**Hand-over note after the visit to the university robotics group**

The group studies balance and motion planning on snow. They want a six-legged robot that skis downhill on two alpine skis and uses two poles. They build it themselves for their experiments, two a year. Students repair it between runs, so few kinds of spare matter. This is a premium machine: performance and repair come before price.

**What it must do**
- Run at 10 m/s on their 18° practice slope, steering and braking by the way it holds its skis.
- Push with 5 kg at the tip of either pole.
- Wait in a crouch for ten minutes or more at the top.
- Come to rest by itself within 100 m after a radio stop or a lost signal. If power is cut it may sink, but not drop.

**Limits**
- Standing in a snow plough with its poles out, it must fit their start platform: 1.8 m long, 1.5 m wide, 1.1 m high.
- No more than 75 kg ready to run, as four people carry it.
- -20 to 40 °C, with thrown snow and meltwater.
- No tether. 48 V, to suit their chargers. It charges in place, and the battery must come out on the slope without disturbing the electronics.

**What it must take**
- Carving skis, 157 cm, 110-68-96 mm wide, 12 mm thick in the middle. The supplier sets M5 inserts where we ask.
- About 3 kg of equipment on top: a lidar 104 mm across with four M4 on a 60 mm square and a clear view all round, an action camera with a 1/4-20 thread, a computer, a radio and a data modem. The lidar needs protection in a fall.

They write their own control software. They want joint torque measured, and joint angles known at switch-on.

**Design reasoning**

**What the slope asks of the joints**

At the 75 kg limit the weight is 736 N, or 184 N for each of four supporting legs. A turn can put it all on one ski, 368 N a leg. With ankles about 0.25 m behind the knees, that is 46 N m standing and 92 N m turning, before the turn's own force. Long holding and short peaks therefore set the drives. A pole push of 5 kg is 49 N.

**1. Four legs on the skis, two on the poles**

One leg per ski would need a driven ankle to pitch it. Two legs per ski, 850 mm apart, pitch, steer and edge it with the legs' own drives. The poles go to the middle legs. Their hips stand 312 mm from the centreline against 133 mm for the others, so the poles pass outside the ski legs.

**2. A ball in front, a universal joint behind**

Two ball joints would let the ski roll freely about the line between them, and no edge would hold. The rear ankle is therefore a drum that turns on an upright post and rocks in a fork. It frees yaw and pitch, and passes the shank's roll to the ski. Six drives plus five passive freedoms, less six for the closed loop, leave the ski five freedoms.

The 28 mm ball sits in acetal liners. Its steel cap has a 26.5 mm mouth, so the ball cannot pull out. The socket leans 25° toward the ski's tip, as the shank does when the leg folds, and allows 46° of tilt.

**3. All three drives at the hip**

A drive at the knee is simpler, but its gear, motor and output bearing alone weigh 0.7 kg, swung at 300 mm and close to the snow. I put the knee drive inside the hip sleeve and work the knee by a rod in the thigh. Crank and shank lever are both 32 mm long and form a parallelogram, so the knee follows the drive one to one.

The short lever costs force. At 35° of bend the peak is 107 / (0.032 × 0.55) = 6.1 kN. The 10 × 12 mm rod buckles at about 7.9 kN with pinned ends. Its eyes have PTFE-lined steel bushes, loaded to 6,100 / (10 × 10) = 61 MPa, on hardened pins.

**4. One drive unit, eighteen times**

A 6:1 gear would ask 46 / 6 = 7.7 N m of the motor for minutes, ten times what a 70 × 10 mm frameless motor holds. A 100:1 strain wave set brings this to about 0.5 N m before losses, against 0.75 rated. The joint gives 52 N m rated, 107 peak and 3,500 / 100 = 35 rpm, or 210°/s. A crossed roller bearing, 40 × 65 × 10 mm, carries the leg.

One size is generous for the pole legs, but hips, knees and swings then share spares. The gear housing has a thin barrel, 53 mm inside and 57 outside, whose twist strain gauges read as torque.

A second magnet, geared 43 to 44 from the rotor, gives the angle at switch-on. The two readings repeat only after 44 rotor turns, 158° of the joint. The widest travel between stops is 144°.

**5. A thigh that carries twist**

A side force at the ankle twists the thigh: 100 N at 0.32 m is 32 N m. The thigh is a box, 40 mm thick and closed to about 50 mm short of the knee, split so that the linkage can go in. Four 5 mm dowels carry the twist across the seam, rather than the friction of M3 screws. A 16 mm rib leads the load into each knee cheek.

**6. A box body with outriggers**

Milled walls, end plates and two cross frames make a body 742 mm long. The corner swing units sit inside it. Each middle hip hangs outside between two plates. The front one carries its swing unit and the rear one a bearing, which shares the pole's load with the swing drive.

**7. Joints without brakes**

Eighteen holding brakes would add mass and length to every joint. Instead, when the drives are cut, the power board shorts their supply through 0.11 ohm and the motors resist the fall. I estimate under 1 rad/s at the joints, to be tested. A radio stop or lost signal leaves power on for 15 s, in which the robot ploughs to a halt and lies down. The hand button cuts at once.

**8. Power, leads and snow**

A 48 V, 12 Ah pack lies on its own hatch in the belly and drops 150 mm before it is unplugged. The deck lifts as far on its service loops. Each drive has its own fuse and cable. Fourteen cables leave through belly glands in free loops; the four corner swing cables stay inside. Lip seals, O-rings and foam gaskets are meant to keep water out, and the belly has two drains. A tube cage surrounds the lidar.

**Making two a year**

- Body, legs and ankles: milled or turned, mostly 7075-T6, with 6061-T6 for side walls, bulge covers, ski plates and motor housings. Two machines never repay casting tools. Pockets keep cutter-sized corners.
- Drive housings: the motor's stator and bearing seats are bored in one chucking. The gear housing is turned from both ends, so its seats are held in line within 0.02 mm.
- Deck, belly and hatch: laser-cut 5052; the hood is also folded.
- Pole tubes and lidar cage: bent tube; the cage is then welded, with the camera's plate on top.
- Plug shells and lidar pedestal: sintered PA12, as their hollow shapes need no tool.
- Rod pins and knee journals: hardened, then ground.
- Driver and power boards: made to our own layout.
- Bought: strain wave gears, motors, bearings, bushes, seals, skis, battery, computers and sensors.

**Putting it together**

1. Bond motors and build the drive units.
2. Bolt swing units to end plates and outriggers, and close each outrigger round its pole leg's sleeve. Join these to walls and frames.
3. Fit the other four sleeves. Bolt each knee unit's can to its hip unit's output, put the knee drive into the can, slide both units into the sleeve and plug in their cables.
4. Bolt on the thigh shell, fit crank, rod and shank as one, then close the cover and fit the knee pin.
5. Fit the belly, battery and deck, with leads plugged in before the deck is lowered.
6. Join the skis and zero every joint once on its stops.

For service, a drive's plug comes off from outside its can. A hip or knee drive comes out with the leg's pair of drums.

**Against the brief**

- **10 m/s on 18°:** to be tested.
- **Pole push of 5 kg:** met. At full reach the hip needs 49 × 0.74 = 36 N m of its 52; the tube sees about 74 MPa, under half of the 160 or so that 7075-T6 bears in long fatigue.
- **Crouch for ten minutes:** to be tested for heat. At an estimated 64 kg and even shares, a level shank needs 157 × 0.323 = 51 N m. The rear swing drives need 157 × 0.31 = 49 N m in the plough. Both are barely under 52, on an estimated mass, and the front legs may well carry more than an even share. So it isn't shown: the shares must be worked out from weighed parts, and the stance made taller or narrower if a joint passes 52.
- **Hard turns:** a weak spot. The weight alone on one ski asks up to 314 × 0.323 = 101 N m at the knee, close to the peak, and the turn's own force comes on top. At 40° of swing the weight asks about 116 N m of the swing drive, over the peak. The controller must keep out of both corners, and how tight a turn the drives then bear at 10 m/s has to be worked out before the first run.
- **Stop within 100 m:** to be tested after a radio stop or lost signal; even slowing over 15 s takes 75 m. Missed if the battery itself fails: nothing halts the slide, so the slope needs a closed run-out. Before release each ski must also get a brake that drops into the snow when the drives' supply fails; its blade, spring and catch have still to be worked out and tested.
- **Sinking, not dropping:** to be tested.
- **Size:** met, at about 1.55 × 1.31 × 0.91 m of the 1.8 × 1.5 × 1.1 allowed.
- **75 kg:** met by estimate. My goal was 56 kg; the parts add up to about 64, which leaves 11 for the ski brakes.
- **-20 to 40 °C, snow and water:** to be tested. Ball bearings have grease for -40 °C, and the battery has a heater; a grease for gears and roller bearings at -20 °C has yet to be chosen.
- **No tether, 48 V, charging in place:** met by the 48 V pack and a socket in the left wall. The group must tell us whether their chargers suit its plug and 7 A.
- **Battery removal on the slope:** missed for now. The pack comes out downward and the joints do not hold without power, so the body must be held up on a stand that locks under it. Where the stand bears between cables and legs, how it locks and how it keeps its footing on sloping snow have to be worked out before the first run; it is one more thing to carry up.
- **Skis and equipment:** met for their fixings: M5 inserts, four M4 on a 60 mm square and a 1/4-20 screw.
- **Clear view all round for the lidar:** missed. Three uprights of its cage stand in the view; they hold up the cage, whose protection a fall has still to test. An arm for the camera would add a blind strip, so the camera sits on top of the cage, where a fall may hit it first. Upright antennas would reach 58 mm above the lower edge of the lidar's window; leaning about 60° they end 26 mm below it, at some cost in radio range. Can the group live with the blind strips of the three uprights, and with the camera up there? Both stay open until they answer; a no means a new cage or camera mount.
- **Torque and angle sensing:** provided; accuracy to be tested.
- **Few spares:** met for the insides of the drives; cans, sleeves and thighs still come in several kinds.
- **Cost:** not costed.

The model still lacks the ski brakes and the stand.

design.py (build123d, millimetres) builds the pieces and their assembly, and ends with product, the parts list, where each made piece names the folder of its shop programs. Its other words: bodies: what moves as one, the first standing still; joins: how the copies of a body hold; joints: a tree, each at 0 in the pose drawn; stops: copies that meet at the end of a range; loops: pins that close a linkage; couples: gears, screws, belts and cables; cables: drawn only; order: each copy with the way it comes from, and how far; show: about six seconds of the product at work; slings: cloth or cord fast to two bodies; yearly: how many are made in a year; spec: the ratings, loads, sizes and flows of such a product; drives: what moves each axis; tools: tool points with their payload; balances: it walks, flies, swims or balances; tolerances: datums, sizes and fits that matter, by piece. Part 1 of 5:

FILE: design.py
"""Six-legged skiing robot: four legs carry two skis, two legs carry poles, 18 drive units of one size."""

from collections import defaultdict
from functools import cache
from math import acos, atan2, cos, degrees, hypot, radians, sin, sqrt, tan

from build123d import *


# ---------------------------------------------------------------- screws and fits
PITCH = {2: 0.4, 3: 0.5, 4: 0.7, 5: 0.8, 6: 1.0, 8: 1.25, 10: 1.5}
CORE = {2: 1.6, 3: 2.5, 4: 3.3, 5: 4.2, 6: 5.0, 8: 6.8, 10: 8.5}
CLEAR = {2: 2.4, 3: 3.4, 4: 4.5, 5: 5.5, 6: 6.6, 8: 9.0, 10: 11.0}
HEAD = {2: 3.8, 3: 5.5, 4: 7.0, 5: 8.5, 6: 10.0, 8: 13.0, 10: 16.0}  # ISO 4762
HEAD_BORE = {3: 6.0, 4: 7.5, 5: 9.5, 10: 17.0}
KEY_SIZE = {2: 1.5, 3: 2.5, 4: 3.0, 5: 4.0, 6: 5.0, 8: 6.0, 10: 8.0}
SUNK = 2.24  # ISO 10642: head over thread
SLIP, CLOSE = 0.03, 0.02  # play of a pilot, and of one that centres the gear; off the shaft
LOOSE = 0.1  # play of a collar that radial screws hold
BOND = 0.05  # play of a bonded seat, a bush or a dowel's mating hole
K5, RETAINED = 0.01, 0.03  # interference of a bearing on its shaft; play in a seat where it is bonded, as a tight one would pinch it in the cold
DOWEL_GRIP = 0.02  # interference of pressed pins
RUNNING, GRINDING = 0.02, 0.2  # a journal is this much under its bush, and is turned this much over for the wheel
EDGE = 0.5  # lead-in on turned corners
CAN_THREAD, SHAFT_THREAD, COLLAR_THREAD, POST_THREAD, KNEE_THREAD, ANKLE_THREAD = 8.2, 8, 7.5, 8.4, 10, 14  # depths of blind threads
MOUNT_THREAD, RIM_THREAD, FRAME_THREAD, WALL_THREAD = 11.1, 7, 10, {3: 7.2, 4: 9.5}
OUTPUT_THREAD, FLEX_THREAD, PIN_THREAD = 8.2, 11, 9.5

# ---------------------------------------------------------------- axes
HIP_X, HIP_Y = 435, 133  # front and rear hips from the middle of the body
MID_X, MID_Y, MID_Z = -10, 312, -6  # middle hips
THIGH_L, KNEE_DROP = 300, 9  # from the hip axis the knee lies this far along the thigh, and this far below
LEVER = 32  # crank and shank lever of the knee's parallelogram
ANKLE_SPAN = 850
POSE = {"front": (8, 31), "middle": (40, 86, 122), "rear": (29, 36, 90)}  # swing, thigh forward, knee bend; the ski sets the front knee
SWING_RANGE = {"front": (-35, 40), "middle": (-35, 50), "rear": (-35, 40)}
HIP_RANGE = {"front": (-30, 110), "middle": (15, 125), "rear": (-30, 110)}
KNEE_RANGE = (35, 145)
OVERRUN = 2  # every joint meets its stops this far outside its range
POLE_PUSH = 5  # kg at a pole's tip

# ---------------------------------------------------------------- drive unit: axis z, output face at 0, inside
RATIO, RATED, PEAK, SPEED = 100, 52, 107, 210  # N m and degrees a second at the output
UNIT_D, UNIT_L = 100, 104
SPIGOT_D, MOUNT_PCD, MOUNT_Z, MOUNT_T = 72, 82, -10, 8  # six M4 and a pilot, for a plate of MOUNT_T
FLANGE_D, OUTPUT_PCD, PILOT_D, PILOT_H = 50, 40, 20, 3  # eight M5, a pilot and a dowel
FLANGE_BORE, FLANGE_FLOOR_Z, OUTPUT_GRIP = 12, -3, 5  # the grip lies under the heads of knee can and crank
DOWEL_D, DOWEL_L, DOWEL_OUT = 4, 10, 3.5
NUT_D, NUT_PITCH, NUT_Z, NUT_PIN_PCD = 68, 1, -3, 62
SEAL_D, SEAL_W, SEAL_Z = 58, 4, -8
ROLLER_BORE, ROLLER_D, ROLLER_W, ROLLER_Z = 40, 65, 10, -12
ROLLER_BACK = ROLLER_Z - ROLLER_W
LOCK_THREAD, LOCK_D, LOCK_T, LOCK_PIN_PCD = 38, 48, 4, 43  # the nut behind the bearing's inner ring, of pitch NUT_PITCH
FLEX_Z, FLEX_D, FLEX_BOSS_D, FLEX_BOSS_T, FLEX_BORE, FLEX_PCD = -27, 50.4, 32, 4.3, 16, 24  # strain wave cup set, size 20
SPLINE_Z, SPLINE_D, SPLINE_W, SPLINE_PCD, SPLINE_DRILLED = -48.3, 70, 7.5, 62, 16
SPLINE_BACK = SPLINE_Z - SPLINE_W
WAVE_HUB_D, WAVE_BORE, WAVE_BACK, WAVE_KEY, WAVE_KEY_L, KEYSEAT = 21, 9, -60.5, 3, 10, 1.8
WASHER_T = 2
BARREL_BORE, BARREL_D, BARREL_Z = 53, 57, (-25, -41)  # the thin barrel twists under the gear's reaction and carries the gauges
SHIELD_T = 4
JOINT_Z, MOTOR_FLANGE_D, MOTOR_FLANGE_T, MOTOR_PCD = SPLINE_BACK - SHIELD_T / 2, 88, 3, 81
MOTOR_EAR_W, MOTOR_EAR_T, MOTOR_EAR_R = 9, 7, 5.5  # both flanges are cut down to four ears
STATOR_D, STATOR_BORE, STACK_L, STACK_Z, COIL_H = 70, 51, 10, -70, 5  # frameless motor 70 x 10
ROTOR_D, ROTOR_BORE, ROTOR_OVER, HUB_HOLE_D, HUB_HOLE_PCD = 49.8, 40, 2, 8, 28
SLOTS, SLOT_D, LEAD_R, LEAD_D, LEAD_ANGLES = 12, 6, 30, 1.8, (160, 180, 200)
MOTOR_D, MOTOR_WALL_Z, MOTOR_WALL_T = 75, -86, 2.5
ROTOR_BEARING, FRONT_BEARING_Z, REAR_BEARING_Z = (12, 21, 5, 14.9), -62, -84  # 6801: bore, outside, width, inner ring
MOTOR_FLOOR_Z, COIL_ROOM, REAR_BOSS_D, REAR_BOSS_Z = -84.5, (45, 67), 25, -90  # the back wall is hollowed for the windings, and has a boss for the bearing
SHAFT_END, MAGNET_D, MAGNET_T = -92.5, 6, 2.5  # both magnets end here, clear of their bearings: 49 mT at the encoders, which take 35 to 70
COUNTER_MODULE, PINION_TEETH, WHEEL_TEETH, PRESSURE_ANGLE, BACKLASH = 0.4, 43, 44, 20, 0.05  # the wheel falls one tooth behind in each turn of the rotor
PINION_W, PINION_BORE, PINION_GRIP, WHEEL_W, WHEEL_HUB_D = 3, 10, 0.08, 2, 8
COUNTER_BEARING, COUNTER_AT = (3, 7, 3, 4.3), (0, COUNTER_MODULE * (PINION_TEETH + WHEEL_TEETH) / 2)  # 683
BOARD_Z, BOARD_D, BOARD_T, POST_R, POST_D, POST_ANGLES = -95, 86, 1.6, 33, 7, (60, 120, 240, 300)
CAPACITOR_Y, CAPACITOR_PITCH, RECESS_W, RECESS_DEPTH = 33, 10, 12, 1  # the board's two bus capacitors, 8 across and up to 6.5 high, have a recess in the motor's back
CAN_Z, CAN_SEAT_D, CAN_WALL, CAN_SCREW_Z, CAN_STEP_Z, CAN_EDGE, CAN_FLOOR = -11, 94, 1.5, -16.5, -19.5, 4, 2
KNEE_CAN_L, KNEE_FLOOR = 108, 8  # the whole leg hangs on this floor
CAN_SEAL_D, SEAT_END, BAND_Z = 92, -24.5, -86.5  # the sealing bore is narrower than the one with the screw holes; a band as thick takes the plug's screws
O_RING, O_RING_Z, GROOVE_W, GROOVE_DEPTH = (89, 1.5), -22, 2, 1.15  # the ring is squeezed 23% and fills 77% of its groove
HEADER, HEADER_MOUTH, PLUG_NOSE, PLUG_BODY = (15, 14, 5.2), 42, (6, 12.4, 4), (8.5, 13, 5.2)  # XT30(2+2), 48 V and CAN: lengths, widths, heights
HEADER_PINS, HEADER_PIN_D = [(HEADER_MOUTH - HEADER[0] + 2, y) for y in (-0.5, 4.5)], 1.9  # minus and plus
CABLE_Z, CABLE_D, PLUG_WINDOW, PLUG_END, PLUG_PLAY = BOARD_Z + HEADER[2] / 2, 7, (18, 9, 2.1), 65, 0.2
PLUG_FLOAT = (0.5, 0.8, 0.6)  # the plug's room in its shell: behind it, to each side, above and below
PLUG_FLANGE, PLUG_SCREW_ANGLES = (37, 11, 2.6), (-15, 15)
ELBOW_R, ELBOW_D, ELBOW_L, ELBOW_BEND = 62.5, 9.4, 14, 7  # the angled plug of a knee unit
GAUGE_PLUG, GAUGE_MOUTH, GAUGE_ANGLE = (31.5, 18), 34.3, 30  # the socket of the torque gauge opens toward the board's rim

# ---------------------------------------------------------------- hip: levels run outward along the hip axis from the swing axis
HIP_OUT = -19  # output face of the hip unit
KNEE_OUT = HIP_OUT + KNEE_CAN_L
SLEEVE_D, SLEEVE_BORE, SLEEVE_SEAT, SLEEVE_LIP, SLEEVE_ENDS = 114, 106.5, 106, 102, (-35, 63)
PAD_X, PAD_W, PAD_END, POLE_PAD_END, PAD_T, PAD_BLEND = 62, 54, 35, 29, 3, 10.5
WINDOW_D, WINDOW_Z, VENT_D, VENT_Z = 52, 16, 4, -15.5
SLOT_W, SLOT_FLOOR, POLE_SLOT_FLOOR = 12, 31, 22.5  # way of the knee unit's plug
COLLAR_ANGLES, HIP_CABLE = (45, 90, 135, 225, 270, 315), 60
BACK_PAD_X, TRUNNION_D, TRUNNION_T, TRUNNION_GRID = 58.5, 70, 3.5, 42
SUPPORT_BEARING, SUPPORT_CAP_D, SUPPORT_CAP_T, SUPPORT_PCD = (20, 32, 7, 23.8), 60, 3, 48  # 6804
STOP_PIN_D, STOP_PIN_L, STOP_R, STOP_ANGLES = 8, 14, 45, (15, 30, 150, 165)  # two pins in the collar stop the hip; the holes serve all legs
STOP_LUG, STOP_LUG_H, STOP_SEAT_R = 18, 4.5, 4.5  # the lug on the knee can: degrees from its middle to a pin that it touches, height, seat
SWING_LUG_R, SWING_LUG_W, SWING_LUG_H = (40.5, 49.5), 8, 7.5  # lugs on the swing plates stop the flanks of a pole sleeve's pad
SWING_BUFFER_D, SWING_BUFFER_L = 20, 8  # the pad of a ski leg's sleeve meets two buffers at once
POLE_UNIT_TURN = 30  # a middle swing unit's plug points down and this far inward

# ---------------------------------------------------------------- thigh: x along it, z outward from its seam
SEAM, HALF_T, HEAD_R, KNEE_R, LOWER_EDGE = 111, 20, 49, 21, -16
KNEE = (THIGH_L, -KNEE_DROP)
ROD_L, ROD_SLOPE = hypot(*KNEE), degrees(atan2(KNEE[1], KNEE[0]))
THIGH_WALL, SHELL_FLOOR, COVER_FLOOR, THIGH_EDGE, KNEE_GAP = 2.5, 3, 2, 2, 26.2
COVER_SCREWS = [(-42, -16), (-26, 36.7), (40, 45), (146, 45), (238, 45), (238, -12), (146, -12), (39, -25.5)]
COVER_DOWELS, COVER_DOWEL_D, COVER_DOWEL_L, DOWEL_BOSS_R = [(54, 44), (252, 44), (226, -11), (100, -11)], 5, 20, 5  # they carry the thigh's twist across its seam
CHEEK_X, CHEEK_ROOT_R = 247, 4  # the lower wall ends here and runs into the knee's cheeks with a radius
CHEEK_RIB_X, CHEEK_RIB_W = (220, 240), 16  # the wall thickens over this stretch into a rib that runs to the knee's boss
BOSS_R, CORNER_R, MOUNT_TURN, BRACED_SCREWS = 4, 4.5, 50, [COVER_SCREWS[k] for k in (0, 2, 7)]
NECK_D, NECK_L = 96, SEAM - HALF_T - KNEE_OUT - MOUNT_Z
KNEE_PIN_D, KNEE_CAP_D, KNEE_CAP_T, KNEE_CAP_PCD = 12, 35, 2.5, 29.5
KNEE_BUSH, CRANK_BUSH, ROD_BUSH = (15, 17, 9, 23), (10, 12, 7, 18), (10, 12, 10)  # steel, lined with PTFE: bore, outside, length, flange
KNEE_WASHER_D, KNEE_WASHER_T = 15.5, 3
BRACE_Z, BRACE_R, BRACE_W = 12.5, 10, 6  # a boss on three ribs in the cover bears the crank's outer end
BUFFER_AT, BUFFER_D, BUFFER_L, BUFFER_PIN_L = (261, -11.1), 16, 25, 35  # the shank meets it when folded, the rod's eye when stretched
POST_X, THIGH_POST_D, THIGH_POST_H = 128, 18, 40
PIN_D, PIN_L, PIN_FLOOR, PIN_SLOT = 10, 20, 4, 1.5  # a screw draws the pin on to the floor of its hole in the far ear
ROD_T, ROD_W, ROD_EYES, FORK_GAP, EAR_R = 10, 12, (8.5, 15), 10.6, 9
CRANK_D, CRANK_POST_R, CRANK_BROW_R, CRANK_TOP, CRANK_PIN_TOP, CRANK_RECESS_D = 52, 11.5, 7.75, 11, 18, 17
CRANK_THROAT, KNEE_THROAT, THROAT_ANGLE = (7, 8.5), (7.5, 10), 57  # a fork's floor lies so far from the axis: in its middle, and on the flanks that clear the rod

# ---------------------------------------------------------------- shank and pole: x from the knee
SHANK_W, SHANK_H, KINK, BEND, FOOT_ANGLE, STUB_L, HUB_R = 24, 21, 104, (272, -47), 49, 27, 12
TRUSS_DEPTH, TRUSS_RIB, TRUSS_R, NODE_D, NODE_DEPTH = 9, 2.5, 2.25, 5, 5
STUB = (BEND[0] + STUB_L * cos(radians(FOOT_ANGLE)), BEND[1] + STUB_L * sin(radians(FOOT_ANGLE)))
HOLDER_L, HOLDER_H, HOLDER_TURN, POLE_OFFSET, POLE_START = 56, 22, 10, 6, 22
HOLDER_SEAT_R = 14  # the hollow in which the buffer lands
POLE_D, POLE_WALL, POLE_STRAIGHT, POLE_R, POLE_ANGLE, POLE_END = 16, 2, 303, 150, 35, 17
BASKET_D, BASKET_SEAT, FERRULE_L, FERRULE_PLUG, SPIKE_D, SPIKE_OUT, SPIKE_IN = 52, (13, 10), 16, 20, 8, 22, 22

# ---------------------------------------------------------------- ankles and skis
ANKLE_DROP, ANKLE_H = 51, 24  # centre of either ankle below the shank's end, and above the ski plate
FORK_L, FORK_W, FORK_TOP, FORK_CHEEK, FORK_SEAT = 36, 72, 18, 8, 3
FORK_HEAD_W, FORK_ARCH_R, FORK_BLEND = 48, 20, 4.5  # the cheeks arch out of a narrower head
DRUM_D, DRUM_H, DRUM_FLATS, ANKLE_PIN_D, ANKLE_PIN_L, BUSH_D, BUSH_L = 72, 30, 54, 10, 20, 12, 9
ANKLE_BASE_D, ANKLE_BASE_T, ANKLE_PCD, ANKLE_GRIP = 54, 6, 44, 6
BALL_D, BALL_PLAY, BALL_NECK, NECK_R, STUD_D, STUD_COLLAR, STUD_THREAD = 28, 0.1, 10, 2.2, 20, 22, 16
SOCKET_LEAN, BALL_TILT = 25, 46  # the socket leans toward the ski's tip, as the shank does when the leg folds; the stud tilts so far from its axis
LINER_D, LINER_Z, SOCKET_D, SOCKET_PITCH, SOCKET_THREAD = 31, (-16, 3.5), 36, 1.5, (2.5, -9)  # levels along the socket's axis, from the ball's centre
BALL_CAP_D, BALL_CAP_TOP, CAP_THREAD, CAP_PIN, CAP_PIN_PCD = 40, 6.5, (0, -6.5), (2.5, 2.5), 35
BALL_MOUTH, LIP_PLAY = 26.5, 0.15  # the steel cap's lip closes over the ball, and stands this far off it
CONE_D, CONE_TOP, BOOT_T, BOOT_STRETCH = 38, 12, 0.8, 0.945
PLATE_L, PLATE_W, PLATE_T, PLATE_TAIL, PLATE_HEAD, PLATE_THIN, PLATE_SKIN = 420, 62, 16, 65, 140, 9, 2
PLATE_POCKETS = ((-61, -31, 24), (31, 76, 54), (84, 136, 54), (158, 332, 54))  # in its underside: from, to, width
PLATE_SCREWS = [(x, y) for x in (-52, 150, 340) for y in (-20, 20)]
SKI_T, SKI_TAIL, SKI_TIP = 12, -260, 1310
SKI_WIDTHS = ((-215, 96), (450, 68), (1190, 110))  # tail, waist, shovel
SKI_TIP_RISE, SKI_TAIL_RISE, SKI_END_T = 52, 8, 5

# ---------------------------------------------------------------- body: origin amid the swing axes
BODY_X, BODY_Y, BODY_Z, WALL_T, WALL_SKIN = HIP_X - PAD_X + MOUNT_Z + MOUNT_T, 167, 56, 12, 2
WALL_X, WALL_RIM, WALL_WINDOW_X, WALL_SCREW = BODY_X - MOUNT_T, 10.5, 266, (161, 51)
RAIL_H, RAIL_DEPTH = 11, 1  # between the bulges the walls' upper rail is set back
BULGE_X, BULGE_R, BULGE_CROWN, BULGE_T, BULGE_SCREW_X, BULGE_SCREW_Z, BULGE_SCREW_ANGLE = 215, 72.5, 189, 2.5, 256, 28, 25
BULGE_Y = BULGE_CROWN - BULGE_R
SWING_PLATE_X = MID_X + PAD_X - MOUNT_Z - MOUNT_T
SUPPORT_PLATE_X = MID_X - BACK_PAD_X - TRUNNION_T - 1 - MOUNT_T
FRAME_X = (SUPPORT_PLATE_X - MOUNT_T, SWING_PLATE_X + MOUNT_T)
EAR_Y, EAR_Z, OUTRIGGER_ROOT, EAR_WINDOW = 212, 48, 169, (32, 52)
EAR_SCREWS = [(y, z) for y in (180, 202) for z in (-36, 36)]
DECK_T, DECK_Y = 2, 164.5
DECK_TOP = BODY_Z + DECK_T
DECK_SCREW_X, END_SCREW_Y, END_SCREW_INSET = (-335, -240, -140, -10, 140, 240, 335), (-105, -40, 40, 105), 3
GASKET_W, GASKET_T, GASKET_REBATE = 2.5, 2, 1.4  # foam under deck and belly, squeezed 30%
HATCH_ROOM, HATCH_LAP, HATCH_SEAL_T, HATCH_GAP, CLINCH_HOLE = 5, 15, 1.5, 1.25, 5.4  # the battery comes out downward on its hatch
DRAIN_D, DRAINS = 4, [(-355, -100), (-355, 100)]  # at the belly's low end
BUTTON, BUTTON_D, METER, METER_SIZE, DISPLAY = (-200, 22), 22, (-180, -28), (60, 32), (46, 15, 0.8)
GLAND_SIZES, GLAND_THREAD, GLAND_NUT_T = {25: (30, 30, 32), 20: (25, 27, 26)}, 9, 6  # by thread: flats, height, the nut's flats
GLAND_D, DECK_GLAND_D, LEAD_CABLE_D = 25, 20, 4
CORNER_GLAND, POLE_GLAND, GLAND_WAYS = (335, 45), (105, 125), {2: 8, 3: 9.6}  # the circles on which two and three cables pass
DECK_GLANDS, DECK_GLAND_WAYS = {"hood": (86, 0, 4), "lidar": (250, 0, 4), "radio": (-245, 138, 2)}, 7.5  # x, y, cables; none stands over the board
SERVICE_WAY, LOOP_Z, LOOP_Y = 150, 32, 100  # the deck lifts and the battery drops this far with all leads plugged in; level and reach of the deck's loops
SOCKET_HOLE, CHARGE_SOCKET = 16.2, (-190, 22)  # in the left wall

# ---------------------------------------------------------------- units on the belly plate and on the deck: x, y, length, width, height
BATTERY = (-182, 0, 150, 230, 76)
MAIN_PLUG, CHARGE_PLUG = ((30, 26, 16), 12, 8), ((15, 11, 8), 5, 2)  # on top of the battery: length, width and height; pitch and size of the contacts
MAIN_PLUG_AT, CHARGE_PLUG_AT = (-232, -80, 90), (-130, 90, 180)  # the face of each socket, and the way it looks
COMPUTER = (185, 0, 120, 150, 42)
CONTACTOR = (95, -55, 44, 56, 52)
CONVERTER = (95, 55, 44, 74, 24)
INERTIAL = (290, 0, 48, 40, 22)
RESISTOR = (190, -112, 66, 48, 26)
RECEIVER = (300, 0, 40, 70, 26)  # of the radio stop, inside the pedestal
POWER_BOARD, STANDOFF_H = (-10, 0, 116, 280, 1.6), 10
HOOD_PC = (153, 0, 100, 150, 60)
RADIO = (-262, 12, 88, 176, 38)
WHITE_BOX = (-68, 3, 104, 205, 24)
WHITE_BOX_SEAM = ((-52, -52), (52, 62))
PEDESTAL, PEDESTAL_WALL, PEDESTAL_SLOPE = (279, 0, 120, 120, 111), 3, 10
LIDAR_X, LIDAR_D, LIDAR_BANDS, LIDAR_GRID = 279, 104, (19, 74, 14), 60  # base, window, top
HOOD_X, HOOD_Y, HOOD_H, HOOD_T, HOOD_SLOPE, HOOD_SLOPE_L, HOOD_FOOT, HOOD_SCREW_X = (78, 203), 93, 104, 1.5, 65, 66, 16, (80, 180)
CAGE_X, CAGE_Z, CAGE_R, CAGE_D, CAGE_WALL, HOOP_Y, HOOP_R = 293, 307, 66, 16, 1.5, 112, 40
COPE_D, COPE_DEPTH = 17, 4
FOOT_T, FOOT_W, FOOT_SPAN = 4, 20, 40
ANTENNA_X, ANTENNA_L, ANTENNA_LEAN, ANTENNA_FERRULE = (-236, -290), 168, ((60, 12), (-60, 20)), (9, 22)  # they end below the lidar's window
CAMERA_PLATE, CAMERA_TILT, CAMERA_SIZE = (CAGE_R + 10, 30, 4), 20, (44, 72, 62)  # the plate lies on the cage's hoop and front bow

# ---------------------------------------------------------------- plugs on the power board, from its middle
PLUG_H, PLUG_ROW_X, PLUG_ROW_Y, POLE_PLUG_X, POLE_PLUG_Y = 16.5, 48, (16, 38, 60), (-30, 0, 30), 129
PLUG_PEG, PLUG_PEG_D, TERMINAL_PITCH, TERMINAL_PINS, TERMINAL_HOLE = (3.5, -4.8), 1.8, 2.54, 5, 1.5  # Mega-Fit, and M6 press-fit terminals
PLUGS = {"plus": (9, -13), "minus": (-9, 13), "contactor": (46, -86), "button": (-48, -84), "meter": (-48, -102), "brake": (11, -66), "bus": (0, 70),
         "converter": (47, 96), "stop": (29, 98), "control": (13, 98), "perception": (-2, 98), "lidar": (-17, 98), "modem": (-32, 98), "radio": (-47, 98)}


# ================================================================ sketch and hole helpers
def polar(r, angle, x=0, y=0):
    return x + r * cos(radians(angle)), y + r * sin(radians(angle))


def ring_of(pcd, count, start=0):
    return [polar(pcd / 2, start + 360 * k / count) for k in range(count)]


def grid_of(length, width, x=0, y=0):
    return [(x + i * length / 2, y + j * width / 2) for i in (-1, 1) for j in (-1, 1)]


def feet_of(unit, inset=8):
    """The four screws of a box (x, y, length, width, height)."""
    return grid_of(unit[2] - 2 * inset, unit[3] - 2 * inset, *unit[:2])


def belt(circles, plane=Plane.XY):
    """The outline of a belt laid anticlockwise round circles (x, y, r); a negative r is a hollow, 0 a corner."""
    spans = []
    for (x, y, r), (u, v, s) in zip(circles, circles[1:] + circles[:1]):
        angle = degrees(atan2(v - y, u - x) - acos((r - s) / hypot(u - x, v - y)))
        spans.append((polar(r, angle, x, y), polar(s, angle, u, v)))
    with BuildSketch(plane) as outline:
        with BuildLine():
            for (a, b), (c, _), (_, _, r) in zip(spans, spans[1:] + spans[:1], circles[1:] + circles[:1]):
                Line(a, b)
                if r:
                    TangentArc(b, c, tangent=Vector(b) - Vector(a))
        make_face()
    return outline.sketch


def broken(points, edge=EDGE):
    """A turned profile (r, z) with a lead-in on each square outside corner."""
    sides = list(zip(points[-1:] + points[:-1], points, points[1:] + points[:1]))
    sense = sum(a[0] * b[1] - a[1] * b[0] for a, b, _ in sides)
    out = []
    for a, b, c in sides:
        u, v = Vector(b) - Vector(a), Vector(c) - Vector(b)
        if b[0] and abs(u.dot(v)) < 1e-6 and u.cross(v).Z * sense > 0:
            size = min(edge, round(0.3 * min(u.length, v.length), 1))
            out += [tuple(Vector(b) - u.normalized() * size)[:2], tuple(Vector(b) + v.normalized() * size)[:2]] if size else [b]
        else:
            out.append(b)
    return out


def section(points):
    """Half the section of a round piece, from its points (r, z)."""
    with BuildSketch(Plane.XZ) as half:
        with BuildLine():
            Polyline(*points, close=True)
        make_face()
    return half.sketch


def band(bore, outside, low, high):
    return [(bore / 2, low), (outside / 2, low), (outside / 2, high), (bore / 2, high)]


def facing(point, way):
    """A place on a face that looks along way."""
    return Plane(point, z_dir=way).location


def top(z, points):
    return [Pos(x, y, z) for x, y in points]


def under(z, points):
    return [facing((x, y, z), (0, 0, -1)) for x, y in points]


def round_about(r, z, angles):
    return [facing((*polar(r, a), z), (*polar(1, a), 0)) for a in angles]


def sink(places, profile):
    with BuildPart(mode=Mode.PRIVATE) as cutter:
        revolve(section(profile), Axis.Z)
    with Locations(*places):
        add(cutter.part, mode=Mode.SUBTRACT)


def drilled(places, d, depth, above=0):
    sink(places, band(0, d, -depth, above))


def seated(places, d, depth, lead=EDGE):
    """A bore with a lead-in."""
    sink(places, [(0, 0), (d / 2 + lead, 0), (d / 2, -lead), (d / 2, -depth), (0, -depth)])


def tapped(places, m, depth, blind=True):
    """A thread at its major diameter; a blind one has its core hole two pitches deeper, and the drill's point."""
    floor = -depth - 2 * PITCH[m]
    tip = [(CORE[m] / 2, -depth), (CORE[m] / 2, floor), (0, floor - 0.3 * CORE[m])] if blind else [(0, -depth)]
    sink(places, [(0, 0), (m / 2, 0), (m / 2, -depth), *tip])


def counterbored(places, m, depth, sunk):
    sink(places, [(0, 0), (HEAD_BORE[m] / 2, 0), (HEAD_BORE[m] / 2, -sunk), (CLEAR[m] / 2, -sunk), (CLEAR[m] / 2, -depth), (0, -depth)])


def countersunk(places, m, depth):
    r = SUNK * m / 2
    sink(places, [(0, 0), (r, 0), (CLEAR[m] / 2, CLEAR[m] / 2 - r), (CLEAR[m] / 2, -depth), (0, -depth)])


def cutter_fit(sketch, r):
    """What a cutter of radius r can take out of a room."""
    with BuildSketch() as room:
        add(sketch)
        offset(amount=-r)
        offset(amount=r)
    return room.sketch


def plain(profile):
    """A round piece that is its profile and no more."""
    with BuildPart() as piece:
        revolve(section(profile), Axis.Z)
    return piece.part


def mirrored(part, about):
    with BuildPart() as piece:
        add(part)
        mirror(about=about, mode=Mode.REPLACE)
    return piece.part


ON = (Align.CENTER, Align.CENTER, Align.MIN)

# ================================================================ drive unit
MOUNT_HOLES, OUTPUT_HOLES = ring_of(MOUNT_PCD, 6), ring_of(OUTPUT_PCD, 8, 22.5)
FLEX_HOLES, SPLINE_HOLES, MOTOR_HOLES = ring_of(FLEX_PCD, 8), ring_of(SPLINE_PCD, SPLINE_DRILLED), ring_of(MOTOR_PCD, 4, 45)
POST_HOLES, LEAD_HOLES = [polar(POST_R, a) for a in POST_ANGLES], [polar(LEAD_R, a) for a in LEAD_ANGLES]
CAPACITORS = [(s * CAPACITOR_PITCH / 2, CAPACITOR_Y) for s in (-1, 1)]
DOWEL_HOLE, CAN_ANGLES = [(OUTPUT_PCD / 2, 0)], range(15, 360, 30)  # a knee can takes all twelve screws, a motor can every second
NUT_THREAD = (MOUNT_Z + MOUNT_T, ROLLER_Z + 2)
SEAT_OUT, LAND_R = (CAN_SEAT_D - BOND) / 2, (CAN_SEAL_D - LOOSE) / 2
GROOVE_R, GROOVE_Z = CAN_SEAL_D / 2 - GROOVE_DEPTH, (O_RING_Z + GROOVE_W / 2, O_RING_Z - GROOVE_W / 2)

GEAR_HOUSING = broken([
    (NUT_D / 2, NUT_THREAD[0]), (NUT_D / 2, NUT_THREAD[1]), (NUT_D / 2 + 0.3, NUT_THREAD[1]), (NUT_D / 2 + 0.3, ROLLER_Z - 0.3),
    (ROLLER_D / 2, ROLLER_Z - 0.3), (ROLLER_D / 2, ROLLER_BACK), (BARREL_BORE / 2, ROLLER_BACK), (BARREL_BORE / 2, SPLINE_Z),
    (SPLINE_D / 2, SPLINE_Z), (SPLINE_D / 2, JOINT_Z), (MOTOR_FLANGE_D / 2, JOINT_Z), (MOTOR_FLANGE_D / 2, JOINT_Z + MOTOR_EAR_T),
    (MOTOR_D / 2, JOINT_Z + MOTOR_EAR_T), (MOTOR_D / 2, BARREL_Z[1]), (BARREL_D / 2, BARREL_Z[1]), (BARREL_D / 2, BARREL_Z[0]),
    (SPIGOT_D / 2, BARREL_Z[0]), (SPIGOT_D / 2, SEAT_END), (LAND_R, SEAT_END), (LAND_R, GROOVE_Z[1]), (GROOVE_R, GROOVE_Z[1]),
    (GROOVE_R, GROOVE_Z[0]), (LAND_R, GROOVE_Z[0]), (LAND_R, CAN_STEP_Z), (SEAT_OUT, CAN_STEP_Z), (SEAT_OUT, CAN_Z),
    (UNIT_D / 2, CAN_Z), (UNIT_D / 2, MOUNT_Z), ((SPIGOT_D - SLIP) / 2, MOUNT_Z), ((SPIGOT_D - SLIP) / 2, NUT_THREAD[0])])
RING_NUT = broken([(SEAL_D / 2, NUT_Z), (SEAL_D / 2, SEAL_Z), (SEAL_D / 2 - 2, SEAL_Z), (SEAL_D / 2 - 2, ROLLER_Z), (NUT_D / 2, ROLLER_Z), (NUT_D / 2, NUT_Z)])
WASHER_Z, LOCK_RELIEF, LOCK_END = FLEX_Z - FLEX_BOSS_T - WASHER_T, (ROLLER_BACK + 1, ROLLER_BACK - 0.5), FLEX_Z + 0.7
OUTPUT_FLANGE = broken([
    (0, PILOT_H), ((PILOT_D - SLIP) / 2, PILOT_H), ((PILOT_D - SLIP) / 2, 0), (FLANGE_D / 2, 0), (FLANGE_D / 2, ROLLER_Z), (ROLLER_BORE / 2, ROLLER_Z),
    (ROLLER_BORE / 2, LOCK_RELIEF[0]), (LOCK_THREAD / 2 - 0.8, LOCK_RELIEF[0]), (LOCK_THREAD / 2 - 0.8, LOCK_RELIEF[1]), (LOCK_THREAD / 2, LOCK_RELIEF[1]),
    (LOCK_THREAD / 2, LOCK_END), (FLEX_BOSS_D / 2, LOCK_END), (FLEX_BOSS_D / 2, FLEX_Z),
    ((FLEX_BORE - CLOSE) / 2, FLEX_Z), ((FLEX_BORE - CLOSE) / 2, WASHER_Z + EDGE), (0, WASHER_Z + EDGE)])
BEARING_NUT = broken(band(LOCK_THREAD, LOCK_D, ROLLER_BACK - LOCK_T, ROLLER_BACK), 0.3)
FLEX_WASHER = broken(band(FLEX_BORE + 0.2, FLEX_BOSS_D, WASHER_Z, WASHER_Z + WASHER_T), 0.3)
SEAT_R, LIP_R, BOSS_OUT, JOURNAL_R, SHOULDER_R = ROTOR_BEARING[1] / 2, ROTOR_BEARING[1] / 2 - 1.25, ROTOR_BEARING[1] / 2 + 3, (ROTOR_BEARING[0] + K5) / 2, 7.25
FRONT_BEARING_BACK, REAR_SEAT_Z = FRONT_BEARING_Z - ROTOR_BEARING[2], REAR_BEARING_Z - ROTOR_BEARING[2] - 0.3
SHIELD = broken([
    ((SPLINE_D - CLOSE) / 2, SPLINE_BACK), (BARREL_BORE / 2, SPLINE_BACK), (BARREL_BORE / 2, SPLINE_BACK - 1.2), (WAVE_HUB_D / 2 + 1, SPLINE_BACK - 1.2),
    (WAVE_HUB_D / 2 + 1, FRONT_BEARING_Z + 1), (LIP_R, FRONT_BEARING_Z + 1), (LIP_R, FRONT_BEARING_Z), (SEAT_R + CLOSE / 2, FRONT_BEARING_Z),
    (SEAT_R + CLOSE / 2, FRONT_BEARING_BACK), (BOSS_OUT, FRONT_BEARING_BACK), (BOSS_OUT, SPLINE_BACK - SHIELD_T), ((SPLINE_D - CLOSE) / 2, SPLINE_BACK - SHIELD_T)])
SHAFT_NOSE, ROTOR_Z = SPLINE_Z - 0.3, (STACK_Z + ROTOR_OVER, STACK_Z - STACK_L - ROTOR_OVER)
KEY_Z, KNURL_R = (SHAFT_NOSE + WAVE_BACK) / 2, (PINION_BORE + PINION_GRIP) / 2
PINION_R, WHEEL_R = (COUNTER_MODULE * (teeth + 2) / 2 for teeth in (PINION_TEETH, WHEEL_TEETH))
ROTOR_SHAFT = broken([
    (0, SHAFT_NOSE), ((WAVE_BORE - CLOSE / 2) / 2, SHAFT_NOSE), ((WAVE_BORE - CLOSE / 2) / 2, WAVE_BACK), (JOURNAL_R, WAVE_BACK), (JOURNAL_R, FRONT_BEARING_BACK),
    (SHOULDER_R, FRONT_BEARING_BACK), (SHOULDER_R, ROTOR_Z[0]), ((ROTOR_BORE - SLIP) / 2, ROTOR_Z[0]), ((ROTOR_BORE - SLIP) / 2, ROTOR_Z[1]),
    (ROTOR_BORE / 2 + 1.5, ROTOR_Z[1]), (ROTOR_BORE / 2 + 1.5, ROTOR_Z[1] - 1.5), (SHOULDER_R, ROTOR_Z[1] - 1.5), (SHOULDER_R, REAR_BEARING_Z),
    (JOURNAL_R, REAR_BEARING_Z), (JOURNAL_R, SHAFT_END + PINION_W), (KNURL_R, SHAFT_END + PINION_W), (KNURL_R, SHAFT_END), (0, SHAFT_END)], 0.3)
MOTOR_BACK = MOTOR_WALL_Z - MOTOR_WALL_T
STUB_R, STUB_SHOULDER_R, STUB_END = (COUNTER_BEARING[0] - CLOSE) / 2, (COUNTER_BEARING[3] - LOOSE) / 2, MOTOR_BACK + COUNTER_BEARING[2]
PINION = [(PINION_BORE / 2, SHAFT_END), (PINION_R, SHAFT_END), (PINION_R, SHAFT_END + PINION_W), (PINION_BORE / 2 + 0.3, SHAFT_END + PINION_W), (PINION_BORE / 2, SHAFT_END + PINION_W - 0.3)]
COUNTER_ARBOR = [(0, STUB_END), (STUB_R - 0.3, STUB_END), (STUB_R, STUB_END - 0.3), (STUB_R, MOTOR_BACK), (STUB_SHOULDER_R, MOTOR_BACK), (STUB_SHOULDER_R, MOTOR_BACK - EDGE),
                 (WHEEL_HUB_D / 2, MOTOR_BACK - EDGE), (WHEEL_HUB_D / 2, SHAFT_END + WHEEL_W), (0, SHAFT_END + WHEEL_W)]
MOTOR_HOUSING = broken([
    ((STATOR_D + BOND) / 2, JOINT_Z), ((STATOR_D + BOND) / 2, STACK_Z - STACK_L), (STATOR_D / 2 - 1, STACK_Z - STACK_L), (STATOR_D / 2 - 1, MOTOR_FLOOR_Z),
    (SEAT_R, MOTOR_FLOOR_Z), (SEAT_R, REAR_SEAT_Z), (LIP_R, REAR_SEAT_Z), (LIP_R, BOARD_Z), (MOTOR_D / 2, BOARD_Z),
    (MOTOR_D / 2, JOINT_Z - MOTOR_FLANGE_T), (MOTOR_FLANGE_D / 2, JOINT_Z - MOTOR_FLANGE_T), (MOTOR_FLANGE_D / 2, JOINT_Z)], 0.3)


def can_profile(length, floor, edge):
    r, inside, seat, seal = UNIT_D / 2, UNIT_D / 2 - CAN_WALL, CAN_SEAT_D / 2, CAN_SEAL_D / 2
    return broken([(seat + 0.4, CAN_Z), (seat, CAN_Z - 1), (seat, CAN_STEP_Z + 0.2), (seal, CAN_STEP_Z - 1.5), (seal, SEAT_END), (inside, SEAT_END - 2.5),
                   (inside, BAND_Z + 2.5), (seal, BAND_Z), (seal, floor + 1.5 - length), (seal - 1.5, floor - length),
                   (0, floor - length), (0, -length), (r - edge, -length), (r, edge - length), (r, CAN_Z)], 0.3)


MOTOR_CAN, KNEE_CAN = can_profile(UNIT_L, CAN_FLOOR, CAN_EDGE), can_profile(KNEE_CAN_L, KNEE_FLOOR, EDGE)


def ear_gaps(z):
    """What is milled out of a motor flange between its four ears."""
    with BuildSketch() as gap:
        with Locations(Rot(0, 0, 45) * Pos(MOTOR_EAR_W / 2, MOTOR_EAR_W / 2)):
            Rectangle(UNIT_D / 2, UNIT_D / 2, align=Align.MIN)
        Circle(MOTOR_D / 2, mode=Mode.SUBTRACT)
        fillet(gap.vertices().sort_by_distance((0, 0, 0))[:2], MOTOR_EAR_R)
    with BuildSketch(Plane.XY.offset(z)) as gaps:
        with PolarLocations(0, 4):
            add(gap.sketch)
    return gaps.sketch


def make_gear_housing():
    with BuildPart() as housing:
        revolve(section(GEAR_HOUSING), Axis.Z)
        extrude(ear_gaps(JOINT_Z), MOTOR_EAR_T, dir=(0, 0, 1), mode=Mode.SUBTRACT)
        tapped(top(MOUNT_Z, MOUNT_HOLES), 4, MOUNT_THREAD)
        tapped(under(SPLINE_Z, SPLINE_HOLES), 3, BARREL_Z[1] - SPLINE_Z, blind=False)
        tapped(under(JOINT_Z, MOTOR_HOLES), 3, MOTOR_EAR_T, blind=False)
        tapped(round_about(CAN_SEAT_D / 2, CAN_SCREW_Z, CAN_ANGLES), 4, CAN_THREAD)
    return housing.part


def make_ring_nut():
    """Clamps the output bearing's outer ring and holds the seal; a pin spanner turns it."""
    with BuildPart() as nut:
        revolve(section(RING_NUT), Axis.Z)
        drilled(top(NUT_Z, ring_of(NUT_PIN_PCD, 2)), 2, 3)
    return nut.part


def make_output_flange():
    """The flexspline is bolted straight on to its boss."""
    with BuildPart() as flange:
        revolve(section(OUTPUT_FLANGE), Axis.Z)
        drilled(under(WASHER_Z, [(0, 0)]), FLANGE_BORE, FLANGE_FLOOR_Z - WASHER_Z)
        tapped(top(0, OUTPUT_HOLES), 5, OUTPUT_THREAD)
        drilled(top(0, DOWEL_HOLE), DOWEL_D - DOWEL_GRIP, DOWEL_L - DOWEL_OUT + 1)
        tapped(under(FLEX_Z, FLEX_HOLES), 5, FLEX_THREAD)
    return flange.part


def make_bearing_nut():
    """Clamps the output bearing's inner ring; a pin spanner turns it."""
    with BuildPart() as nut:
        revolve(section(BEARING_NUT), Axis.Z)
        drilled(top(ROLLER_BACK, ring_of(LOCK_PIN_PCD, 4)), 2, LOCK_T)
    return nut.part


def make_flexspline_washer():
    with BuildPart() as washer:
        revolve(section(FLEX_WASHER), Axis.Z)
        drilled(under(WASHER_Z, FLEX_HOLES), CLEAR[5], WASHER_T)
    return washer.part


def make_bearing_shield():
    with BuildPart() as shield:
        revolve(section(SHIELD), Axis.Z)
        drilled(top(SPLINE_BACK, SPLINE_HOLES), CLEAR[3], SHIELD_T)
    return shield.part


def make_rotor_shaft():
    with BuildPart() as shaft:
        revolve(section(ROTOR_SHAFT), Axis.Z)
        tapped(top(SHAFT_NOSE, [(0, 0)]), 3, SHAFT_THREAD)
        drilled(under(SHAFT_END, [(0, 0)]), MAGNET_D + BOND, MAGNET_T)
        drilled(top(ROTOR_Z[0], ring_of(HUB_HOLE_PCD, 6)), HUB_HOLE_D, STACK_L + 2 * ROTOR_OVER + 2)
        with BuildSketch(Plane.YZ.offset(WAVE_BORE / 2 - KEYSEAT)):  # DIN 6885 A 3 x 3 x 10
            with Locations((0, KEY_Z)):
                SlotOverall(WAVE_KEY_L, WAVE_KEY, rotation=90)
        extrude(amount=KEYSEAT, mode=Mode.SUBTRACT)
    return shaft.part


def spur_gear(teeth):
    """The outline of a gear of the turn counter, with a tooth on +x. Each flank is the arc through three points of its involute."""
    pitch = COUNTER_MODULE * teeth / 2
    base, root, tip = pitch * cos(radians(PRESSURE_ANGLE)), pitch - 1.25 * COUNTER_MODULE, pitch + COUNTER_MODULE

    def involute(r):
        return degrees(tan(acos(base / r)) - acos(base / r))

    flank = [(r, 90 / teeth - degrees(BACKLASH / 2 / pitch) + involute(pitch) - involute(r)) for r in (root, pitch, tip)]
    with BuildSketch(Plane.XY.offset(SHAFT_END)) as outline:
        with BuildLine():
            for k in range(teeth):
                rising, falling = ([polar(r, 360 * k / teeth + side * half) for r, half in flank] for side in (-1, 1))
                ThreePointArc(*rising)
                RadiusArc(rising[-1], falling[-1], -tip)
                ThreePointArc(*falling)
                Line(falling[0], polar(root, 360 * (k + 1) / teeth - flank[0][1]))
        make_face()
    return outline.sketch


def make_counter_pinion():
    """Pressed on the knurled end of the rotor shaft; it passes the lip of the rear bearing's seat."""
    with BuildPart() as pinion:
        extrude(spur_gear(PINION_TEETH), PINION_W, dir=(0, 0, 1))
        seated(top(SHAFT_END + PINION_W, [(0, 0)]), PINION_BORE, PINION_W, lead=0.3)
    return pinion.part


def make_counter_wheel():
    """Carries the second magnet. Its angle against the rotor's tells which turn the rotor is in."""
    with BuildPart() as wheel:
        revolve(section(COUNTER_ARBOR), Axis.Z)
        extrude(spur_gear(WHEEL_TEETH), WHEEL_W, dir=(0, 0, 1))
        drilled(under(SHAFT_END, [(0, 0)]), MAGNET_D + BOND, MAGNET_T)
    return wheel.part


def make_motor_housing():
    with BuildPart() as housing:
        revolve(section(MOTOR_HOUSING), Axis.Z)
        extrude(ear_gaps(JOINT_Z), MOTOR_FLANGE_T, dir=(0, 0, -1), mode=Mode.SUBTRACT)
        with BuildSketch(Plane.XY.offset(BOARD_Z)):  # the back is cut down round the board's posts and the bearing's boss
            Circle(MOTOR_D)
            with Locations(*POST_HOLES):
                Circle(POST_D / 2, mode=Mode.SUBTRACT)
        extrude(amount=MOTOR_BACK - BOARD_Z, mode=Mode.SUBTRACT)
        revolve(section([(SEAT_R, MOTOR_BACK), (SEAT_R, REAR_SEAT_Z), (LIP_R, REAR_SEAT_Z), (LIP_R, REAR_BOSS_Z), (REAR_BOSS_D / 2, REAR_BOSS_Z), (REAR_BOSS_D / 2, MOTOR_BACK)]), Axis.Z)
        revolve(section(band(*COIL_ROOM, MOTOR_WALL_Z, MOTOR_FLOOR_Z)), Axis.Z, mode=Mode.SUBTRACT)
        with BuildSketch(Plane.XY.offset(MOTOR_BACK)):
            with Locations((0, CAPACITOR_Y)):
                SlotCenterToCenter(CAPACITOR_PITCH, RECESS_W)
        extrude(amount=RECESS_DEPTH, mode=Mode.SUBTRACT)
        seated(under(MOTOR_BACK, [COUNTER_AT]), COUNTER_BEARING[1] + RETAINED, COUNTER_BEARING[2], lead=0.3)
        drilled(under(MOTOR_BACK, [COUNTER_AT]), COUNTER_BEARING[1] - 1, MOTOR_FLOOR_Z - MOTOR_BACK)
        tapped(under(BOARD_Z, POST_HOLES), 3, 5.6)
        drilled(under(MOTOR_BACK, LEAD_HOLES), CLEAR[3], MOTOR_WALL_T)
        drilled(top(JOINT_Z, MOTOR_HOLES), CLEAR[3], MOTOR_FLANGE_T)
    return housing.part


def plug_section(r, width, height, corner):
    """A rounded rectangle about the plug's axis, at r from the unit's."""
    with BuildSketch(Plane.YZ.offset(r)) as outline:
        with Locations((0, CABLE_Z)):
            RectangleRounded(width, height, corner)
    return outline.sketch


def plug_box(r, size, mode=Mode.ADD):
    """A box on the plug's axis, from r outward."""
    with Locations((r, 0, CABLE_Z)):
        Box(*size, align=(Align.MIN, Align.CENTER, Align.CENTER), mode=mode)


def can_holes(angles):
    countersunk(round_about(UNIT_D / 2, CAN_SCREW_Z, angles), 4, 3.5)
    extrude(plug_section(UNIT_D / 2 - 5, *PLUG_WINDOW), 5, mode=Mode.SUBTRACT)
    tapped(round_about(UNIT_D / 2, CABLE_Z, PLUG_SCREW_ANGLES), 3, 5, blind=False)

def make_motor_can():
    with BuildPart() as can:
        revolve(section(MOTOR_CAN), Axis.Z)
        can_holes(CAN_ANGLES[::2])
    return can.part


def make_knee_can():
    """Stands on the hip unit's output, its pilot sealed with retaining compound, and carries the knee unit. The lug lies opposite the plug."""
    seat = 180 - STOP_LUG - degrees((STOP_SEAT_R - STOP_PIN_D / 2) / STOP_R)
    with BuildPart() as can:
        revolve(section(KNEE_CAN), Axis.Z)
        can_holes(CAN_ANGLES)
        with BuildSketch(Plane.XY.offset(-KNEE_CAN_L)):  # the way of the stop pins
            Circle(UNIT_D / 2 + 1)
            Circle(STOP_R - STOP_SEAT_R, mode=Mode.SUBTRACT)
            Polygon((0, 0), polar(UNIT_D, seat), polar(UNIT_D, -seat), align=None, mode=Mode.SUBTRACT)
            with Locations(polar(STOP_R, seat), polar(STOP_R, -seat)):
                Circle(STOP_SEAT_R)
        extrude(amount=STOP_LUG_H, mode=Mode.SUBTRACT)
        seated(under(-KNEE_CAN_L, [(0, 0)]), PILOT_D, KNEE_FLOOR)
        counterbored(top(KNEE_FLOOR - KNEE_CAN_L, OUTPUT_HOLES), 5, KNEE_FLOOR, KNEE_FLOOR - OUTPUT_GRIP)
        drilled(under(-KNEE_CAN_L, DOWEL_HOLE), DOWEL_D + BOND, OUTPUT_GRIP)
    return can.part


def make_plug_shell(angled=False):
    """Bedded in sealant and screwed to the can, it closes the window and takes the cable's pull. Only the sheath is potted, in its mouth;
    the plug floats on the free cores, and its nose is in the header before the shell enters the window."""
    r, (width, height, corner) = UNIT_D / 2, PLUG_WINDOW
    with BuildLine(Plane.XZ) as path:
        if angled:
            FilletPolyline((r, CABLE_Z), (ELBOW_R, CABLE_Z), (ELBOW_R, CABLE_Z - ELBOW_L), radius=ELBOW_BEND)
        else:
            Line((r, CABLE_Z), (PLUG_END, CABLE_Z))
    with BuildPart() as shell:
        revolve(section(band(UNIT_D, UNIT_D + 2 * PLUG_FLANGE[2], CABLE_Z - r, CABLE_Z + r)), Axis.Z)
        extrude(plug_section(0, *PLUG_FLANGE[:2], 3), UNIT_D, mode=Mode.INTERSECT)
        extrude(plug_section(CAN_SEAL_D / 2, width - 2 * PLUG_PLAY, height - 2 * PLUG_PLAY, corner), 5)
        for d, mode in ((ELBOW_D, Mode.ADD), (CABLE_D + PLUG_PLAY, Mode.SUBTRACT)):
            with BuildSketch(Plane.YZ.offset(r)):
                with Locations((0, CABLE_Z)):
                    Circle(d / 2)
            sweep(path=path.wire(), mode=mode)
        plug_box(HEADER_MOUTH - PLUG_FLOAT[0], [size + 2 * room for size, room in zip(PLUG_BODY, PLUG_FLOAT)], Mode.SUBTRACT)
        countersunk(round_about(r + PLUG_FLANGE[2], CABLE_Z, PLUG_SCREW_ANGLES), 3, 3)
    return shell.part


def make_unit_plug():
    """Its nose stands in the driver's header."""
    with BuildPart() as plug:
        plug_box(HEADER_MOUTH, PLUG_BODY)
        plug_box(HEADER_MOUTH - PLUG_NOSE[0], PLUG_NOSE)
        chamfer(plug.faces().sort_by(Axis.X)[0].edges(), EDGE)
    return plug.part


def make_unit_header():
    with BuildPart() as header:
        plug_box(HEADER_MOUTH - HEADER[0], HEADER)
        plug_box(HEADER_MOUTH - PLUG_NOSE[0] - PLUG_PLAY, [size + PLUG_PLAY for size in PLUG_NOSE], Mode.SUBTRACT)
    return header.part


def make_can_ring():
    with BuildPart() as ring:
        Torus(sum(O_RING) / 2, O_RING[1] / 2)
    return ring.part


def make_driver_board():
    with BuildPart() as board:
        Cylinder(BOARD_D / 2, BOARD_T, align=ON)
        drilled(top(BOARD_T, POST_HOLES), 3.2, BOARD_T)
        drilled(top(BOARD_T, LEAD_HOLES), LEAD_D + 0.2, BOARD_T)
        drilled(top(BOARD_T, HEADER_PINS), HEADER_PIN_D, BOARD_T)
    return board.part


def make_circular_spline():
    with BuildPart() as ring:
        revolve(section(broken(band(FLEX_D + 0.5, SPLINE_D, SPLINE_BACK, SPLINE_Z), 0.7)), Axis.Z)
        drilled(top(SPLINE_Z, SPLINE_HOLES), 3.5, SPLINE_W)
    return ring.part


def make_flexspline():
    r, boss = FLEX_D / 2, FLEX_BOSS_D / 2
    with BuildPart() as cup:
        revolve(section([(FLEX_BORE / 2, FLEX_Z), (boss, FLEX_Z), (boss, FLEX_Z - 0.3), (r - 2.4, FLEX_Z - 0.3), (r - 0.3, FLEX_Z - 2.4), (r - 0.3, SPLINE_Z + 0.6),
                         (r, SPLINE_Z), (r, SPLINE_BACK), (r - 0.9, SPLINE_BACK), (r - 0.9, FLEX_Z - 2.7), (r - 2.7, FLEX_Z - 0.9), (boss, FLEX_Z - 0.9),
                         (boss, FLEX_Z - FLEX_BOSS_T), (FLEX_BORE / 2, FLEX_Z - FLEX_BOSS_T)]), Axis.Z)
        drilled(top(FLEX_Z, FLEX_HOLES), CLEAR[5], FLEX_BOSS_T)
    return cup.part


def make_wave_generator():
    """Its hub drives the cam through the set's Oldham coupling, which takes up the shaft's run-out; all are drawn as one"""
    r, back = FLEX_D / 2 - 1.1, SPLINE_BACK + 0.3
    with BuildPart() as plug:
        revolve(section([(WAVE_BORE / 2, SPLINE_Z), (r, SPLINE_Z), (r, back), (r - 2, back), (r - 2, back + 2), (r - 4.6, back + 2), (r - 4.6, back),
                         (WAVE_HUB_D / 2, back), (WAVE_HUB_D / 2, WAVE_BACK), (WAVE_BORE / 2, WAVE_BACK)]), Axis.Z)
        with Locations((WAVE_BORE / 2 - 0.6, 0, WAVE_BACK)):
            Box(4, WAVE_KEY, SPLINE_Z - WAVE_BACK, align=ON, mode=Mode.SUBTRACT)
    return plug.part


def make_wave_key():
    with BuildPart() as key:
        with BuildSketch(Plane.YZ.offset(WAVE_BORE / 2 - KEYSEAT)):
            with Locations((0, KEY_Z)):
                SlotOverall(WAVE_KEY_L, WAVE_KEY, rotation=90)
        extrude(amount=WAVE_KEY)
    return key.part


def make_stator_stack():
    with BuildPart() as stack:
        revolve(section(band(STATOR_BORE, STATOR_D, STACK_Z - STACK_L, STACK_Z)), Axis.Z)
        drilled(top(STACK_Z, ring_of(2 * LEAD_R, SLOTS)), SLOT_D, STACK_L)
    return stack.part


def make_stator_windings():
    inner, outer = STATOR_BORE / 2 + 1, STATOR_D / 2 - 1.5
    with BuildPart() as windings:
        for z, way in ((STACK_Z, 1), (STACK_Z - STACK_L, -1)):
            end = z + way * COIL_H
            revolve(section([(inner, z), (outer, z), (outer, end - way * 1.5), (outer - 1.5, end), (inner + 1.5, end), (inner, end - way * 1.5)]), Axis.Z)
        with Locations(*top(STACK_Z - STACK_L, ring_of(2 * LEAD_R, SLOTS))):
            Cylinder(SLOT_D / 2, STACK_L, align=ON)
        with Locations(*top(BOARD_Z - BOARD_T - 1, LEAD_HOLES)):
            Cylinder(LEAD_D / 2, STACK_Z - STACK_L - 1 - (BOARD_Z - BOARD_T - 1), align=ON)
    return windings.part


def make_rotor_ring():
    with BuildPart() as rotor:
        revolve(section(band(ROTOR_BORE, ROTOR_D, ROTOR_Z[1], ROTOR_Z[0])), Axis.Z)
        with Locations((0, 0, ROTOR_Z[1])):
            with PolarLocations(ROTOR_D / 2, 20):
                Box(5, 0.5, ROTOR_Z[0] - ROTOR_Z[1], align=ON, mode=Mode.SUBTRACT)
    return rotor.part


def make_roller_outer():
    p, mid = 26.25, ROLLER_Z - ROLLER_W / 2
    return plain(broken([(p, ROLLER_Z), (p, mid + 2.7), (p + 2.7, mid), (p, mid - 2.7), (p, ROLLER_BACK), (ROLLER_D / 2, ROLLER_BACK), (ROLLER_D / 2, ROLLER_Z)]))


def make_roller_inner():
    p, mid = 25.75, ROLLER_Z - ROLLER_W / 2
    return plain(broken([(p, ROLLER_Z), (p, mid + 2.95), (p + 2.95, mid), (p, mid - 2.95), (p, ROLLER_BACK), (ROLLER_BORE / 2, ROLLER_BACK), (ROLLER_BORE / 2, ROLLER_Z)]))


def make_output_seal():
    r, high = FLANGE_D / 2, SEAL_Z + SEAL_W
    return plain([(SEAL_D / 2, SEAL_Z), (SEAL_D / 2, high), (r + 1.2, high), (r, SEAL_Z + 1.4), (r, SEAL_Z + 0.8), (r + 1, SEAL_Z + 0.8), (r + 2, high - 1.2), (SEAL_D / 2 - 1.2, high - 1.2), (SEAL_D / 2 - 1.2, SEAL_Z)])


def make_torque_gauge():
    with BuildPart() as foil:
        revolve(section(band(BARREL_D, BARREL_D + 1.6, BARREL_Z[1] + 3, BARREL_Z[0] - 3)), Axis.Z, 2 * GAUGE_ANGLE)
    return foil.part


# ================================================================ hip
COLLAR_Z = HIP_OUT + MOUNT_Z
SLOT_Z = KNEE_OUT + CABLE_Z
SLEEVE_INSIDE = [(SLEEVE_BORE / 2, SLEEVE_ENDS[1]), (SLEEVE_BORE / 2, COLLAR_Z + MOUNT_T + 2), (SLEEVE_SEAT / 2, COLLAR_Z + MOUNT_T + 1), (SLEEVE_SEAT / 2, COLLAR_Z),
                 (SLEEVE_LIP / 2, COLLAR_Z), (SLEEVE_LIP / 2, SLEEVE_ENDS[0])]
HIP_COLLAR = broken(band(SPIGOT_D, SLEEVE_SEAT - LOOSE, 0, MOUNT_T))
TRUNNION_END = TRUNNION_T + 1 + MOUNT_T
SUPPORT_JOURNAL_R, SUPPORT_SEAT_R, SUPPORT_SHOULDER_R = (SUPPORT_BEARING[0] + K5) / 2, (SUPPORT_BEARING[1] + RETAINED) / 2, SUPPORT_BEARING[3] / 2 - 0.4
TRUNNION = broken([(0, -2.5), ((WINDOW_D - BOND) / 2, -2.5), ((WINDOW_D - BOND) / 2, 0), (TRUNNION_D / 2, 0), (TRUNNION_D / 2, TRUNNION_T), (SUPPORT_SHOULDER_R, TRUNNION_T),
                   (SUPPORT_SHOULDER_R, TRUNNION_END - SUPPORT_BEARING[2]), (SUPPORT_JOURNAL_R, TRUNNION_END - SUPPORT_BEARING[2]), (SUPPORT_JOURNAL_R, TRUNNION_END), (0, TRUNNION_END)], 0.4)
SUPPORT_CAP = broken(band(SUPPORT_BEARING[1] - 4, SUPPORT_CAP_D, 0, SUPPORT_CAP_T))


def stops_of(limits):
    return limits[0] - OVERRUN, limits[1] + OVERRUN


def swing_buffers(side):
    """Where the two buffers of a swing axis stand on an end plate: at either end of the swing each touches one flank of the pad."""
    low, high = stops_of(SWING_RANGE["front"])
    pcd = (PAD_W + SWING_BUFFER_D) / cos(radians(high - low) / 2)
    return [(side * (HIP_Y + x), y) for x, y in ring_of(pcd, 2, 90 + (low + high) / 2)]


def swing_lugs():
    """The two stops about a middle swing axis; x points outward, y up."""
    with BuildSketch() as lugs:
        for stop, flank in zip(stops_of(SWING_RANGE["middle"]), (1, -1)):
            with Locations(Rot(0, 0, stop) * Pos(0, flank * (PAD_W + SWING_LUG_W) / 2)):
                Rectangle(UNIT_D, SWING_LUG_W, align=(Align.MAX, Align.CENTER))
        Circle(SWING_LUG_R[1], mode=Mode.INTERSECT)
        Circle(SWING_LUG_R[0], mode=Mode.SUBTRACT)
    return lugs.sketch


def pad_places(points, x, way=1):
    """Places on a pad of the sleeve; the first coordinate points up, the second outward."""
    return [facing((x, u, v), (way, 0, 0)) for u, v in points]
